**Background**

Schools, chapels and stable yards with a small gable cote or roof turret need a bronze bell that swings on a yoke and is chimed by one person with a rope. Many old bells hang on worn or rusted ironwork. We want a complete bell and yoke that drops into bearings already fixed in the building.

**Goals**

- A mouth of at least 270 mm, so that it carries across a yard.
- One clear blow for each pull, at 60 to 70 pulls a minute and no more than 100 N on the rope.
- At least 45° of free swing each way.
- Not more than 60 N on the rope, its own weight aside, to hold the bell 30° from rest.
- A snatch of 300 N on the rope leaves nothing bent.
- Wearing parts of the striking gear can be renewed with hand tools.

**Constraints**

- Volume: 60 a year.
- Bearings: two self-aligning housings with plain bushes to ISO 4379, 24 mm bore and 30 mm long. Their inner faces are 652 mm apart, with 20 mm free beyond each bush. Caps keep the journals down.
- Room: nothing may reach more than 400 mm from the bearings' axis at any point of the swing.
- Mass: under 30 kg complete, for two people on a scaffold.
- Rope: 10 to 12 mm, falling straight down.
- Environment: outdoors, in rain and frost, with a yearly visit for grease and paint.
- Maker: a small foundry with a general machine shop, and the usual forges, welders, sheet-metal shops, platers and hardware stockists within reach.

**Design reasoning**

**How big a bell the cote can take**

The mouth must be at least 270 mm and the whole under 30 kg. I choose 300 mm. The bell then holds about 2.0 dm³ of bronze, and at 8.8 kg/dm³ weighs about 17.5 kg. Yoke, lever and clapper add about 6.5 kg, which makes 24 kg. A 350 mm bell of the same shape would weigh 17.5 × (350/300)³ = 28 kg and break the limit once its ironwork is on.

The bell's centre of mass lies about 150 mm under the gudgeon axis. Holding it at 30° takes 17.5 × 9.81 × 0.15 × sin 30° = 13 Nm. That moment and the 300 N snatch size the ringing gear.

**Lever or wheel**

A rope wheel gives constant leverage, but needs at least 13 Nm / 60 N = 217 mm of radius: a rim of about 1.4 m to roll, join and spoke. A single lever does the same work over a chiming arc. A 200 mm lever would need 65 N, so it is too short.

The eye sits 297 mm out and 137 mm above the axis, 327 mm from it in a straight line. Because it starts high, its leverage grows to 327 mm after 25° of pull and is back to 297 mm only at about 50°. At 30° the pull is 13 / 0.326 = 40 N. The eye's outer edge sweeps a radius of 354 mm.

On the back-swing the mouth passes the line of the rope. The lever therefore stands 180 mm from the middle of the bar. The mouth's radius is 150 mm, so a 12 mm rope hangs 24 mm clear of it.

**Hanging the bell from its crown**

One bolt up through the crown would be simple. But it leaves a hole for rain, and only friction stops the bell from turning under the bar. I cast a flat tang on the crown instead, 52 mm wide and 14 mm thick, which passes up through a slot in the headstock. The slot's ends keep the bell from rocking along the bar, and an M12 cross bolt on the gudgeon axis holds it.

Across its thickness the tang has 0.5 mm of play, all behind it. A bolt through both cheeks would have to bend the back one to grip. A stainless sleeve, 9 mm long, passes through the back cheek and bears on the tang, so the bolt clamps solid metal to the front cheek.

The worst snatch turns the yoke with 300 N × 0.327 m = 98 Nm. Prising the tang off the cheek, over 18 mm from the bolt to the edge of the slot's wall, takes 5.4 kN; the bolt is tightened to about 25 kN. At the tang's root 98 Nm gives about 65 MPa.

**A straight bar with pressed-in gudgeons**

The headstock is S355 flat bar, 650 mm long and 30 mm thick, which leaves 1 mm of float at each bearing. It is 36 mm deep round the slot, 31 mm at the lever and 28 mm at the ends. In bending, its weakest section is at the lever's socket. For half the swinging weight and the lever's share of a snatch I allow 450 N on that bearing: 450 N × 0.161 m = 72 Nm, over about 1,750 mm³, is 41 MPa.

Journals turned on the bar would share one piece of steel, but the bar is too long for our lathe. The gudgeons are turned apart in C45, with 23.95 mm journals and 16 mm spigots 40 mm long. They are knurled and pressed into the bar's ends.

**Making the clapper outrun the bell**

If bell and clapper swing as pendulums of equal length they move together, and the bell is silent. I estimate the bell with its yoke at 230 mm. The clapper hangs from a pin 63 mm under the gudgeons, and its own length of nearly 200 mm brings it to about 260 mm. It flies further than the bell and meets the sound bow at 27.2° from the bell's axis. The lever is kept light, because its inertia lengthens the bell's pendulum and closes this gap.

The clapper is ductile iron, about 0.8 kg, with a 58 mm ball. A flight below the ball brings the centre of percussion close to the ball, which spares the pin. The shank swells from 12 mm to 17.5 mm at the ball, where each blow whips it.

An iron loop cast into the crown would be the cheap way to hang it, but it rusts, swells and cracks the crown. A stainless fork is screwed to a machined seat instead. A 10 mm shoulder screw is held fast in it, and a sintered bronze bush in the clapper's eye takes the wear.

**Processes at 60 a year**

- **Bell:** phosphor bronze of the bell-metal mix, CuSn20, sand cast mouth down over a core. The walls narrow upward inside and out, so pattern and core draw. Tang and staple seat are machined. The surface is left to weather.
- **Lever and clapper:** sand cast lying flat, in the same iron. Round and oval sections draw from the sand. The lever's seat, square and hexagon are milled and its foot tapped in one set-up, and a stud supplies the male thread.
- **Headstock:** sawn and milled from both edges. Forging dies would not pay. The slot has round ends for the cutter.
- **Staple:** sawn from bright flat bar, milled and drilled in line.
- **Gudgeons and sleeve:** turned from bar.

Bolt, stud, nuts, washer, staple screws, shoulder screw and bush are bought. The ironwork is painted, but for the gudgeons, which are phosphated.

**Order of assembly**

1. With the bell mouth up, screw in the staple.
2. Press the bush into the clapper, hang it on its pin and lock the pin with its nut.
3. Press the gudgeons into the bar. Turn the bell over and lower the bar on to the tang, bedded in sealant.
4. Fit sleeve, washer and cross bolt from behind, and the nut in front.
5. Fix the stud in the lever, drop its square into the socket and tighten the nut below.

The nuts, the stud and the staple screws get locking adhesive.

**Check against the brief**

- **Mouth, 270 mm or more:** met, 300 mm.
- **Mass under 30 kg:** met, about 24 kg.
- **Bearings:** met. Each journal is 40 mm long, covers its bush at either end of the float and ends inside the free space.
- **Reach within 400 mm:** met, 354 mm at the eye. The clapper's tip reaches 316 mm.
- **Swing of 45° each way:** met. Nothing in the yoke stops it.
- **60 N at 30°:** met, about 40 N.
- **Snatch of 300 N:** met in the lever, at 152 MPa in the arm and nearly 200 inside the knee's bend, against a yield of 320; in the bar, at 41 MPa against 345; and in the tang, at about 105 MPa with the notch at its root, against about 200 for bell metal. For the clapper it is to be tested: I estimate 290 MPa in its shank, a thin margin.
- **One blow per pull:** missed in a free swing, which strikes both sides and so gives two blows. A checked pull is to be tested. A rope of 0.6 to 1 kg slows the bell enough to silence a free swing, and the ringer must then check the rope after each pull. Before release a rubber buffer must be added to catch the clapper short of the bow on the side away from the rope, its load on the shank worked out, and a free swing on a light rope tried to see that the near side still sounds. For the heavier ropes I know no cheap cure: will the buyer accept a checked pull? The rate of 60 to 70 pulls a minute and the 100 N limit are not shown: a 230 mm pendulum makes about 62 small swings a minute, but wide swings and the rope slow it. Both must be worked out with the rope on, then measured.
- **Renewable wearing parts:** met. The pin unscrews and the bush presses out.
- **Rope:** met, through a 34 mm eye.
- **Weather:** to be tested over a winter. It relies on yearly paint and grease.

There are three more weak spots, of which I accept the first and the last. The one-sided lever leans the bell about 1.3° at rest, and a rope of 0.6 to 1 kg brings this to about 5° to 8°, so the clapper has only about 19° to 22° to one side and 32° to 35° to the other. In everyday ringing I estimate about 130 MPa of alternating stress under the clapper's eye, against a fatigue limit near 150, so the shank needs an endurance test. A break would drop the clapper on whoever stands below, so before release the shank must be made deeper along the swing, by an amount still to be worked out, and pass that test. The weight this adds high up shortens the clapper's pendulum a little. The model still lacks both the rubber buffer and the deeper shank. The bell is left untuned, which suits a single signal bell.

design.py (build123d, millimetres) builds the pieces and their assembly, and ends with product, the parts list, where each made piece names the folder of its shop programs. Its other words: bodies: what moves as one, the first standing still; joins: how the copies of a body hold; joints: a tree, each at 0 in the pose drawn; holds_by: the pair that keeps a setting, or hand, or load; stops: copies that meet at the end of a range; order: each copy with the way it comes from, and how far; show: about six seconds of the product at work; stands: false if it is held, hung or bolted down; mounted: what a wall, door or bench holds; prop: only held or worked on; hosted: borne by the machine named in part_of; part_of: the larger machine; yearly: how many are made in a year; spec: the ratings, loads, sizes and flows of such a product.

FILE: design.py
"""Chiming bell on a straight headstock, with rope lever and clapper."""
import math

from build123d import *


# Bell: (radius, height above the lip). The wall thickens from the waist to the crown, which feeds it.
MOUTH = 300
LIP = [(148, 0), (MOUTH / 2, 3.5), (147.5, 7.5)]
OUTSIDE = [LIP[-1], (142, 18), (135, 27), (126, 35), (113, 48), (100.5, 70), (92.5, 90), (86, 120), (82.8, 150), (81.5, 186)]
CROWN_EDGE, CROWN_TOP = (68, 202), 210
WIRES, WIRE_R, WIRE_RISE = OUTSIDE[3:5], 2, 0.7  # moulding wires
INSIDE = [(144, 0), (128, 5.5), (116, 14), (108, 23), (101, 40), (93.5, 65), (83.5, 90), (75.5, 120), (71, 150), (69, 181)]
ROOF_EDGE, ROOF_Z = (60, 190), 193
PAD_D, PAD_Z = 74, 195  # spot-faced seat of the staple
BOSS_W, BOSS_TOP, BOSS_R, BOSS_DRAFT, BOSS_FILLET = 61, 217, 6, 5, 3
BOSS_T = 30
TANG_W, TANG_TOP, TANG_R = 52, 262, 34
TANG_T, TANG_FILLET = 14, 2
AXIS_H = 238  # gudgeons and cross bolt
BOLT_HOLE = 12.5
SCREW_X, SCREW_TAP, SCREW_DRILL = 24, 12, 14  # two screws hold the staple and line it up; their holes end well under the tang

# Headstock: (distance from the middle, depth, edge chamfer)
BAR_L = 650
BAR_ROWS = [(45, 36, 1), (160, 31, 3.5), (200, 31, 4), (300, 28, 5.5), (BAR_L / 2, 28, 5.5)]
BAR_T = 30
SLOT_PLAY = 0.5  # all behind the tang, which lies on the front cheek
SLOT_W, SLOT_T, SLOT_Y = TANG_W + SLOT_PLAY, TANG_T + SLOT_PLAY, SLOT_PLAY / 2
SLEEVE_D, SLEEVE_L, SLEEVE_HOLE = 22, 9, 22.5  # passes the back cheek, so that the cross bolt clamps solid metal
LEVER_X, SEAT = -180, BAR_ROWS[1][1] / 2
SOCKET, SOCKET_R, SOCKET_DEPTH, SHANK_HOLE = 18.1, 3.5, 20, 13

# Gudgeons: 24 e7, for ISO 4379 plain bushes of 24 bore in self-aligning housings
JOURNAL_D, JOURNAL_L, JOURNAL_EDGE = 23.95, 40, 1.5
SPIGOT_D, SPIGOT_L = 16, 40  # turned apart and pressed in, as the bar is too long for the lathe
SPIGOT_TIGHT, SPIGOT_LEAD, SPIGOT_HOLE = 0.02, (0.5, 2), SPIGOT_L + 4
KNURL = (8, 24)  # from the shoulder; it bites into the bar

# Rope lever: heights from the gudgeons' axis. Cast in one with its collar, and with a stud for its thread
ROD_D, UPRIGHT, BEND_R, ARM_RISE, DIP_R, DIP = 21, 100, 30, 5, 40, 30
ARM_L = 230
ARM_OVALS = [(ROD_D, ROD_D), (19, 15), (15, 9), (14, 8.5)]  # (depth, width) along knee, arm and dip; a light arm keeps the bell quick
RING_R, RING_D = 22, 10  # closed eye for rope of 10 to 12
COLLAR_AF, COLLAR_H, COLLAR_BOSS, COLLAR_CONE = 28, 10, 36, 3  # the hexagon is milled on a round boss
NECK = [(11.5, SEAT + COLLAR_H), (9.5, SEAT + COLLAR_H + 2.5), (ROD_D / 2, SEAT + COLLAR_H + 5)]  # a smooth cove
SQUARE, SQUARE_R, SQUARE_END = 18, 4, SEAT - 18  # keeps the arm across the headstock
STUD_IN, STUD_TAP, STUD_DRILL = 17.5, 21, 24  # the thread ends inside the collar, below the bending

# Crown staple, about the clapper's pin
FORK_W, FORK_GAP, FORK_T, FORK_END = 32, 17, 25, -10
FOOT_L, FORK_ROOT, FORK_TOP, SCREW_HOLE = 66, 14, 20, 6.6
PIVOT_H = PAD_Z - FORK_TOP

# Clapper, about its pin. It is hung high and weighted low, so it flies further than the bell and strikes
# in a free swing; a long, heavy rope slows the bell, and the ringer then checks each pull.
EYE_D, EYE_W, EYE_CROWN, EYE_FILLET, EYE_BORE = 24, 16, 0.8, 2, 14  # reamed H7 for the bush
BALL_D, BALL_H, BALL_DROP, STEM_R, NECK_FILLET = 58, 38, 197, (6, 10), 8
SWELL_DROP = 135  # from here the stem swells to the ball, where each blow bends it most
FLIGHT = [(211, 28, 34), (222, 14.5, 25), (231, 14, 30), (240, 18, 39), (249, 23, 48)]  # (drop, width, depth)
CLAPPER_L, FLIGHT_FILLET = 253, 2
FLIGHT_END = (CLAPPER_L, 8, 16)
STRIKE = 27.2  # swing at which the ball meets the sound bow

# Bought parts
PIN_D, PIN_L, PIN_HEAD, PIN_KEY = 10, 25, (16, 7), (5, 4)  # ISO 7379 shoulder screw
PIN_M, PIN_PITCH, PIN_THREAD, PIN_NECK, PIN_NUT = 8, 1.25, 13, (6.25, 2.8), (13, 4)
PIN_PLAY, BUSH_TIGHT, WASHER = 0.03, 0.04, (13, 24, 2.5)  # the pin is sold f9, the bush s7
SCREW_M, SCREW_PITCH, SCREW_L, SCREW_HEAD, SCREW_KEY = 6, 1, 16, 13.44, (4, 2.5)  # ISO 10642
CROSS_M, CROSS_PITCH, CROSS_L, CROSS_HEAD = 12, 1.75, 50, (18, 7.5)  # head at the back
STUD_M, STUD_PITCH, STUD_L, STUD_CORE = 12, 1.75, 45, 10.2
CROSS_NUT, LEVER_NUT = (22, 10), (21, 12.3)  # across flats, height
CORD_D = 4

UP = (Align.CENTER, Align.CENTER, Align.MIN)
DOWN = (Align.CENTER, Align.CENTER, Align.MAX)


def bell_solid():
    """The outside of the bell, up to the top of its boss."""
    with BuildPart() as solid:
        with BuildSketch(Plane.XZ):
            with BuildLine():
                Polyline((0, CROWN_TOP), (0, 0), LIP[0])
                ThreePointArc(*LIP)
                wall = Spline(*OUTSIDE)
                TangentArc(OUTSIDE[-1], CROWN_EDGE, tangent=wall % 1)
                TangentArc((0, CROWN_TOP), CROWN_EDGE, tangent=(1, 0))
            make_face()
            for wire in WIRES:
                outward = wall.tangent_at(Vector(wire)).rotate(Axis.Z, -90)
                with Locations(Vector(wire) - outward * (WIRE_R - WIRE_RISE)):
                    Circle(WIRE_R)
        revolve(axis=Axis.Z)
        with BuildSketch(Plane.XY.offset(BOSS_TOP)):
            RectangleRounded(BOSS_W, BOSS_T, BOSS_R)
        extrude(amount=CROWN_EDGE[1] - BOSS_TOP, taper=-BOSS_DRAFT)
        fillet(solid.edges(Select.NEW), BOSS_FILLET)
    return solid.part


def bell_hollow():
    """The room inside the bell, as cast."""
    with BuildPart() as hollow:
        with BuildSketch(Plane.XZ):
            with BuildLine():
                Polyline(INSIDE[0], (0, 0), (0, ROOF_Z), (PAD_D / 2 - 1, ROOF_Z), ROOF_EDGE)
                wall = Spline(*INSIDE)
                TangentArc(INSIDE[-1], ROOF_EDGE, tangent=wall % 1)
            make_face()
        revolve(axis=Axis.Z)
    return hollow.part


def make_bell():
    with BuildPart() as tang:
        with BuildSketch(Plane.XY.offset(BOSS_TOP)):
            SlotOverall(TANG_W, TANG_T)
        extrude(amount=TANG_TOP - BOSS_TOP)
        with BuildSketch(Plane.XZ):
            with Locations((0, TANG_TOP - TANG_R)):
                Circle(TANG_R)
        extrude(amount=TANG_T, both=True, mode=Mode.INTERSECT)
    with BuildPart() as bell:
        add(bell_solid())
        add(bell_hollow(), mode=Mode.SUBTRACT)
        add(tang.part)
        fillet(bell.faces().filter_by(Plane.XY).sort_by(Axis.Z)[-1].inner_wires()[0].edges(), TANG_FILLET)
        with Locations(Location((0, 0, AXIS_H), (90, 0, 0))):
            Hole(BOLT_HOLE / 2, TANG_T)
        Cylinder(PAD_D / 2, PAD_Z, align=UP, mode=Mode.SUBTRACT)
        with Locations((-SCREW_X, 0, PAD_Z), (SCREW_X, 0, PAD_Z)):
            Cylinder(SCREW_M / 2, SCREW_TAP, align=UP, mode=Mode.SUBTRACT)
            Cylinder((SCREW_M - SCREW_PITCH) / 2, SCREW_DRILL, align=UP, mode=Mode.SUBTRACT)
    return bell.part


def make_headstock():
    with BuildPart() as bar:
        for x, depth, edge in [(-x, *size) for x, *size in BAR_ROWS[::-1]] + BAR_ROWS:
            with BuildSketch(Plane.YZ.offset(x)) as section:
                Rectangle(BAR_T, depth)
                chamfer(section.vertices(), edge)
        loft(ruled=True)
        with BuildSketch():
            with Locations((0, SLOT_Y)):
                SlotOverall(SLOT_W, SLOT_T)
            with Locations((LEVER_X, 0)):
                Circle(SHANK_HOLE / 2)
        extrude(amount=BAR_T, both=True, mode=Mode.SUBTRACT)
        with BuildSketch(Plane.XY.offset(SEAT)):
            with Locations((LEVER_X, 0)):
                RectangleRounded(SOCKET, SOCKET, SOCKET_R)
        extrude(amount=-SOCKET_DEPTH, mode=Mode.SUBTRACT)
        with Locations(Plane.XZ):
            Cylinder(BOLT_HOLE / 2, BAR_T / 2, align=UP, mode=Mode.SUBTRACT)
            Cylinder(SLEEVE_HOLE / 2, BAR_T / 2, align=DOWN, mode=Mode.SUBTRACT)
        with Locations(*(Location((side * BAR_L / 2, 0, 0), (0, side * 90, 0)) for side in (-1, 1))):
            Cylinder(SPIGOT_D / 2, SPIGOT_HOLE, align=DOWN, mode=Mode.SUBTRACT)
    return bar.part


def make_gudgeon():
    with BuildPart() as gudgeon:
        Cylinder(JOURNAL_D / 2, JOURNAL_L, align=UP)
        chamfer(gudgeon.faces().sort_by(Axis.Z)[-1].edges(), JOURNAL_EDGE)
        Cylinder((SPIGOT_D + SPIGOT_TIGHT) / 2, SPIGOT_L, align=DOWN)
        end = gudgeon.faces().sort_by(Axis.Z)[0]
        chamfer(end.edges(), *SPIGOT_LEAD, reference=end)
    return gudgeon.part


def make_sleeve():
    return make_ring(BOLT_HOLE, SLEEVE_D, SLEEVE_L)


def lever_path():
    """The middle line of knee, arm and dip, and the centre of the eye."""
    with BuildLine(Plane.YZ) as path:
        knee = JernArc((0, UPRIGHT), (0, 1), BEND_R, ARM_RISE - 90)
        arm = Line(knee @ 1, knee @ 1 + knee % 1 * ARM_L)
        JernArc(arm @ 1, arm % 1, DIP_R, -DIP)
    edges = path.line.edges().sort_by(Axis.Y)
    return edges, edges[-1] @ 1 + edges[-1] % 1 * RING_R


def lever_blank():
    """The lever from its seat up, with the collar still round."""
    edges, centre = lever_path()
    with BuildPart() as blank:
        with BuildSketch(Plane.XZ):
            with BuildLine():
                Polyline(NECK[-1], (ROD_D / 2, UPRIGHT), (0, UPRIGHT), (0, SEAT), (COLLAR_BOSS / 2, SEAT), (COLLAR_BOSS / 2, SEAT + COLLAR_H - COLLAR_CONE), NECK[0])
                ThreePointArc(*NECK)
            make_face()
        revolve(axis=Axis.Z)
        for edge, *ovals in zip(edges, ARM_OVALS, ARM_OVALS[1:]):
            for end, (depth, width) in enumerate(ovals):
                with BuildSketch(Plane(edge @ end, x_dir=(edge % end).rotate(Axis.X, 90), z_dir=edge % end)):
                    Ellipse(depth / 2, width / 2)
            sweep(path=edge, multisection=True)
        with Locations(centre):
            Torus(RING_R, RING_D / 2, rotation=(0, 90, 0))
    return blank.part


def make_lever():
    with BuildPart() as lever:
        add(lever_blank())
        with BuildSketch(Plane.XY.offset(SEAT)):
            Circle(COLLAR_BOSS)
            RegularPolygon(COLLAR_AF / 2, 6, major_radius=False, mode=Mode.SUBTRACT)
        extrude(amount=COLLAR_H, mode=Mode.SUBTRACT)
        with BuildSketch(Plane.XY.offset(SEAT)):
            RectangleRounded(SQUARE, SQUARE, SQUARE_R)
        extrude(amount=SQUARE_END - SEAT)
        with Locations((0, 0, SQUARE_END)):
            Cylinder(STUD_M / 2, STUD_TAP, align=UP, mode=Mode.SUBTRACT)
            Cylinder(STUD_CORE / 2, STUD_DRILL, align=UP, mode=Mode.SUBTRACT)
    return lever.part


def make_staple():
    with BuildPart() as staple:
        with BuildSketch(Plane.XY.offset(FORK_ROOT)):
            Rectangle(FOOT_L, FORK_T)
        extrude(amount=FORK_TOP - FORK_ROOT)
        with BuildSketch(Plane.XY.offset(FORK_END)):
            Rectangle(FORK_W, FORK_T)
            Rectangle(FORK_GAP, FORK_T, mode=Mode.SUBTRACT)
        extrude(amount=FORK_ROOT - FORK_END)
        with Locations(Plane.YZ):  # one cheek is reamed for the pin's shoulder, the other tapped
            Cylinder(PIN_D / 2, FORK_W / 2, align=UP, mode=Mode.SUBTRACT)
            Cylinder(PIN_M / 2, FORK_W / 2, align=DOWN, mode=Mode.SUBTRACT)
        with Locations(*(Location((side * SCREW_X, 0, FORK_ROOT), (180, 0, 0)) for side in (-1, 1))):
            CounterSinkHole(SCREW_HOLE / 2, SCREW_HEAD / 2, FORK_TOP - FORK_ROOT, 90)
    return staple.part


def clapper_blank(eye_width):
    """The clapper with its eye still solid."""
    with BuildPart() as flight:
        for rows in (FLIGHT, [FLIGHT[-1], FLIGHT_END]):
            for drop, width, depth in rows:
                with BuildSketch(Plane.XY.offset(-drop)):
                    Ellipse(width / 2, depth / 2)
            loft()
        fillet(flight.edges().group_by(Axis.Z)[2], FLIGHT_FILLET)
    with BuildPart() as blank:
        with BuildSketch(Plane.XZ) as half:
            Polygon((0, -BALL_DROP), (STEM_R[1], -BALL_DROP), (STEM_R[0], -SWELL_DROP), (STEM_R[0], 0), (0, 0), align=None)
            with Locations((0, -BALL_DROP)):
                Ellipse(BALL_D / 2, BALL_H / 2)
            split(bisect_by=Plane.YZ)
            fillet(half.vertices().filter_by_position(Axis.Y, BALL_H / 4 - BALL_DROP, BALL_H / 2 - BALL_DROP), NECK_FILLET)
        revolve(axis=Axis.Z)
        add(flight.part)
        side, rim = eye_width / 2, EYE_D / 2 - EYE_CROWN
        with BuildSketch(Plane.XZ):  # the eye's rim is crowned, for draft
            with BuildLine():
                SagittaArc((-side, rim), (side, rim), EYE_CROWN)
                Polyline((-side, rim), (-side, 0), (side, 0), (side, rim))
            make_face()
        revolve(axis=Axis.X)
        fillet([edge for edge in blank.edges(Select.NEW) if edge.bounding_box().max.Z < -EYE_D / 4], EYE_FILLET)
    return blank.part


def make_clapper():
    with BuildPart() as clapper:
        add(clapper_blank(EYE_W))
        Cylinder(EYE_BORE / 2, EYE_W, rotation=(0, 90, 0), mode=Mode.SUBTRACT)
    return clapper.part


def hexagon(across, height):
    with BuildPart() as head:
        with BuildSketch():
            RegularPolygon(across / 2, 6, major_radius=False)
        extrude(amount=height)
        corner, drop = across * 0.6, across * 0.1 * math.tan(math.radians(30))
        with BuildSketch(Plane.XZ):
            Polygon((0, 0), (across / 2, 0), (corner, drop), (corner, height - drop), (across / 2, height), (0, height), align=None)
        revolve(axis=Axis.Z, mode=Mode.INTERSECT)
    return head.part


def make_nut(thread, across, height):
    with BuildPart() as nut:
        add(hexagon(across, height))
        Hole(thread / 2)
    return nut.part


def make_cross_bolt():
    with BuildPart() as bolt:
        Cylinder(CROSS_M / 2, CROSS_L, align=DOWN)
        chamfer(bolt.faces().sort_by(Axis.Z)[0].edges(), 0.6)
        add(hexagon(*CROSS_HEAD))
    return bolt.part


def make_ring(bore, outside, length):
    with BuildPart() as ring:
        Cylinder(outside / 2, length, align=UP)
        Hole(bore / 2)
    return ring.part


def make_stud():
    with BuildPart() as stud:
        Cylinder(STUD_M / 2, STUD_L, align=DOWN)
        chamfer(stud.faces().sort_by(Axis.Z)[0].edges(), 0.6)
    return stud.part


def key_socket(top, across, depth):
    with BuildPart() as socket:
        with BuildSketch(Plane.XY.offset(top)):
            RegularPolygon(across / 2, 6, major_radius=False)
        extrude(amount=-depth)
    return socket.part


def make_staple_screw():
    with BuildPart() as screw:
        Cylinder(SCREW_M / 2, SCREW_L, align=DOWN)
        chamfer(screw.faces().sort_by(Axis.Z)[0].edges(), 0.6)
        Cone(SCREW_M / 2, SCREW_HEAD / 2, (SCREW_HEAD - SCREW_M) / 2, align=DOWN)
        add(key_socket(0, *SCREW_KEY), mode=Mode.SUBTRACT)
    return screw.part


def make_clapper_pin():
    with BuildPart() as pin:
        Cylinder((PIN_D - PIN_PLAY) / 2, PIN_L, align=UP)
        Cylinder(PIN_NECK[0] / 2, PIN_NECK[1], align=DOWN)
        with Locations((0, 0, -PIN_THREAD)):
            Cylinder(PIN_M / 2, PIN_THREAD - PIN_NECK[1], align=UP)
        with Locations((0, 0, PIN_L)):
            Cylinder(PIN_HEAD[0] / 2, PIN_HEAD[1], align=UP)
        chamfer([pin.faces().sort_by(Axis.Z)[end].edge() for end in (0, -1)], 0.7)
        add(key_socket(PIN_L + PIN_HEAD[1], *PIN_KEY), mode=Mode.SUBTRACT)
    return pin.part


def make_cord_loop():
    with BuildPart() as loop:
        Torus((JOURNAL_D + CORD_D) / 2 + 0.1, CORD_D / 2, rotation=(0, 90, 0))
    return loop.part


LIP_Z = CLAPPER_L - PIVOT_H
AXIS_Z, PIVOT_Z = LIP_Z + AXIS_H, LIP_Z + PIVOT_H
RING = lever_path()[1]

if __name__ == "__main__":
    gudgeon, screw, loop = make_gudgeon(), make_staple_screw(), make_cord_loop()
    assembly = Compound(children=[
        Location((0, 0, LIP_Z)) * make_bell(),  # Bell-1
        Location((0, 0, AXIS_Z)) * make_headstock(),  # Headstock-1
        *[Location((side * BAR_L / 2, 0, AXIS_Z), (0, side * 90, 0)) * gudgeon for side in (-1, 1)],  # Gudgeon
        Location((0, TANG_T / 2, AXIS_Z), (-90, 0, 0)) * make_sleeve(),  # Clamp sleeve-1
        Location((0, TANG_T / 2 + SLEEVE_L, AXIS_Z), (-90, 0, 0)) * make_ring(*WASHER),  # Washer-1
        Location((0, TANG_T / 2 + SLEEVE_L + WASHER[2], AXIS_Z), (-90, 0, 0)) * make_cross_bolt(),  # Cross bolt-1
        Location((0, -BAR_T / 2, AXIS_Z), (90, 0, 20)) * make_nut(CROSS_M, *CROSS_NUT),  # Cross nut-1
        Location((LEVER_X, 0, AXIS_Z)) * make_lever(),  # Rope lever-1
        Location((LEVER_X, 0, AXIS_Z + SQUARE_END + STUD_IN)) * make_stud(),  # Lever stud-1
        Location((LEVER_X, 0, AXIS_Z - SEAT), (180, 0, 0)) * make_nut(STUD_M, *LEVER_NUT),  # Lever nut-1
        Location((0, 0, PIVOT_Z)) * make_staple(),  # Crown staple-1
        *[Location((side * SCREW_X, 0, PIVOT_Z + FORK_ROOT), (180, 0, 0)) * screw for side in (-1, 1)],  # Staple screw
        Location((0, 0, PIVOT_Z)) * make_clapper(),  # Clapper-1
        Location((-EYE_W / 2, 0, PIVOT_Z), (0, 90, 0)) * make_ring(PIN_D, EYE_BORE + BUSH_TIGHT, EYE_W),  # Clapper bush-1
        Location((-FORK_GAP / 2, 0, PIVOT_Z), (0, 90, 0)) * make_clapper_pin(),  # Clapper pin-1
        Location((-FORK_W / 2, 0, PIVOT_Z), (0, -90, 0)) * make_nut(PIN_M, *PIN_NUT),  # Pin nut-1
        *[Location((side * (BAR_L / 2 + CORD_D / 2 + 0.5), 0, AXIS_Z)) * loop for side in (-1, 1)],  # Cord loop
    ])

IRON, PHOSPHATED, STAINLESS = "#4b3b3b paint", "#4b3b3b phosphated steel", "stainless steel"
product = {
    "name": "Chiming bell with headstock and rope lever",
    "yearly": 60,
    "pieces": {
        "Bell": {"folder": "bell", "material": "phosphor bronze", "finish": "#5d707e patina",  # bell metal CuSn20, left bare to weather to this colour
                 "threads": [{"male": False, "d": SCREW_M, "pitch": SCREW_PITCH, "from": [x, 0, PAD_Z], "to": [x, 0, PAD_Z + SCREW_TAP]} for x in (-SCREW_X, SCREW_X)]},
        "Headstock": {"folder": "headstock", "material": "structural steel S355", "finish": IRON},  # tang and sleeve are bedded in sealant against the rain
        "Gudgeon": {"folder": "gudgeon", "material": "steel C45", "finish": PHOSPHATED},
        "Clamp sleeve": {"folder": "sleeve", "material": "stainless steel 304", "finish": STAINLESS},
        "Rope lever": {"folder": "lever", "material": "ductile iron", "finish": IRON},  # EN-GJS-500-7
        "Crown staple": {"folder": "staple", "material": "stainless steel 304", "finish": STAINLESS},
        "Clapper": {"folder": "clapper", "material": "ductile iron", "finish": IRON},
        "Cross bolt": {"bought": f"ISO4017 M{CROSS_M}x{CROSS_L}", "finish": IRON},  # bolt and stud are grade 8.8; they, their nuts and the washer are painted once tight
        "Washer": {"bought": f"ISO7089 M{CROSS_M}", "finish": IRON},
        "Cross nut": {"bought": "heavy hexagon nut EN 14399-4 M12", "material": "steel", "finish": IRON, "grams": 24,
                      "threads": [{"male": False, "d": CROSS_M, "pitch": CROSS_PITCH, "from": [0, 0, 0], "to": [0, 0, CROSS_NUT[1]]}]},
        "Lever stud": {"bought": f"ROD M{STUD_M}x{STUD_L}", "finish": IRON},
        "Lever nut": {"bought": "heavy hexagon nut ISO 4775 M12", "material": "steel", "finish": IRON, "grams": 26,
                      "threads": [{"male": False, "d": STUD_M, "pitch": STUD_PITCH, "from": [0, 0, 0], "to": [0, 0, LEVER_NUT[1]]}]},
        "Staple screw": {"bought": f"ISO10642 M{SCREW_M}x{SCREW_L}", "material": "stainless steel A4", "finish": STAINLESS},
        "Clapper bush": {"bought": "sintered bronze bush 10 x 14 x 16", "material": "sintered bronze SINT-A50, oil-soaked", "finish": "bronze", "grams": 8},
        "Clapper pin": {"bought": "stainless shoulder screw 10 x 25, M8, ISO 7379", "material": "stainless steel A2", "finish": STAINLESS, "grams": 30,
                        "threads": [{"male": True, "d": PIN_M, "pitch": PIN_PITCH, "from": [0, 0, -PIN_NECK[1]], "to": [0, 0, -PIN_THREAD]}]},
        "Pin nut": {"bought": f"ISO4035 M{PIN_M}", "material": "stainless steel A4", "finish": STAINLESS},
        "Cord loop": {"bought": f"loop of {CORD_D} mm polypropylene cord", "material": "cord", "finish": "#8fb4d6 plastic", "grams": 1, "prop": True},
    },
    "bodies": {
        "cote": ["Cord loop-1", "Cord loop-2"],
        "bell": ["Bell-1", "Headstock-1", "Gudgeon-1", "Gudgeon-2", "Clamp sleeve-1", "Washer-1", "Cross bolt-1", "Cross nut-1", "Rope lever-1",
                 "Lever stud-1", "Lever nut-1", "Crown staple-1", "Staple screw-1", "Staple screw-2", "Clapper pin-1", "Pin nut-1"],
        "clapper": ["Clapper-1", "Clapper bush-1"],
    },
    "joins": [["Gudgeon-1", "Headstock-1", "press"], ["Gudgeon-2", "Headstock-1", "press"], ["Clapper bush-1", "Clapper-1", "press"],
              # thread-locking adhesive
              ["Cross nut-1", "Cross bolt-1", "glue"], ["Lever stud-1", "Rope lever-1", "glue"], ["Lever nut-1", "Lever stud-1", "glue"],
              ["Staple screw-1", "Bell-1", "glue"], ["Staple screw-2", "Bell-1", "glue"], ["Pin nut-1", "Clapper pin-1", "glue"]],
    "joints": [
        {"name": "swing", "type": "hinge", "on": "cote", "moves": "bell", "at": [0, 0, AXIS_Z], "axis": [1, 0, 0], "hosted": True, "holds_by": "hand"},
        {"name": "strike", "type": "hinge", "on": "bell", "moves": "clapper", "at": [0, 0, PIVOT_Z], "axis": [1, 0, 0], "range": [-STRIKE, STRIKE], "holds_by": "hand"},
    ],
    "stops": [{"joint": "strike", "at": side * STRIKE, "between": ["Clapper-1", "Bell-1"]} for side in (-1, 1)],

    "order": [
        {"put": ["Bell-1"]},  # it lies mouth up until the clapper is in
        {"put": ["Crown staple-1"], "from": [0, 0, -1], "travel": 200},
        {"put": ["Staple screw-1", "Staple screw-2"], "from": [0, 0, -1], "travel": 210},
        {"group": "clapper", "steps": [{"put": ["Clapper-1"]}, {"put": ["Clapper bush-1"], "from": [1, 0, 0], "travel": 25}]},
        {"put": ["@clapper"], "from": [0, 0, -1], "travel": 190},
        {"put": ["Clapper pin-1"], "path": [[39, 0, 0], [0, 0, -140], [15, 0, 0], [0, 0, -130]]},
        {"put": ["Pin nut-1"], "path": [[-15, 0, 0], [0, 0, -270]]},
        {"group": "yoke", "steps": [
            {"put": ["Headstock-1"]},
            {"put": ["Gudgeon-1"], "from": [-1, 0, 0], "travel": 45},
            {"put": ["Gudgeon-2"], "from": [1, 0, 0], "travel": 45}]},
        {"put": ["@yoke"], "from": [0, 0, 1], "travel": 50},
        {"put": ["Clamp sleeve-1"], "from": [0, 1, 0], "travel": 15},
        {"put": ["Washer-1"], "from": [0, 1, 0], "travel": 15},
        {"put": ["Cross bolt-1"], "from": [0, 1, 0], "travel": 55},
        {"put": ["Cross nut-1"], "from": [0, -1, 0], "travel": 25},
        {"group": "lever", "steps": [{"put": ["Rope lever-1"]}, {"put": ["Lever stud-1"], "from": [0, 0, -1], "travel": 20}]},
        {"put": ["@lever"], "from": [0, 0, 1], "travel": 55},
        {"put": ["Lever nut-1"], "from": [0, 0, -1], "travel": 25},
        {"put": ["Cord loop-1"], "from": [-1, 0, 0], "travel": 45},
        {"put": ["Cord loop-2"], "from": [1, 0, 0], "travel": 45},
    ],
    "show": [{"move": {"swing": -25, "strike": -10}, "seconds": 0.4},
             *[{"move": {"swing": side * 55, "strike": side * STRIKE}, "seconds": 0.5} for side in (1, -1) * 5],
             {"move": {"swing": 0, "strike": 0}, "seconds": 0.6}],
    "spec": {"size": [BAR_L + 2 * JOURNAL_L, None, None], "grams": 24000,
             "loads": [{"on": "Rope lever-1", "newtons": 300, "way": [0, 0, -1], "at": [LEVER_X, RING.Y, AXIS_Z + RING.Z - RING_R]}]},  # a snatch on the rope
    "stands": False,
    "mounted": ["Cord loop-1", "Cord loop-2"],
    "part_of": "bell cote with two plain bearings",
}
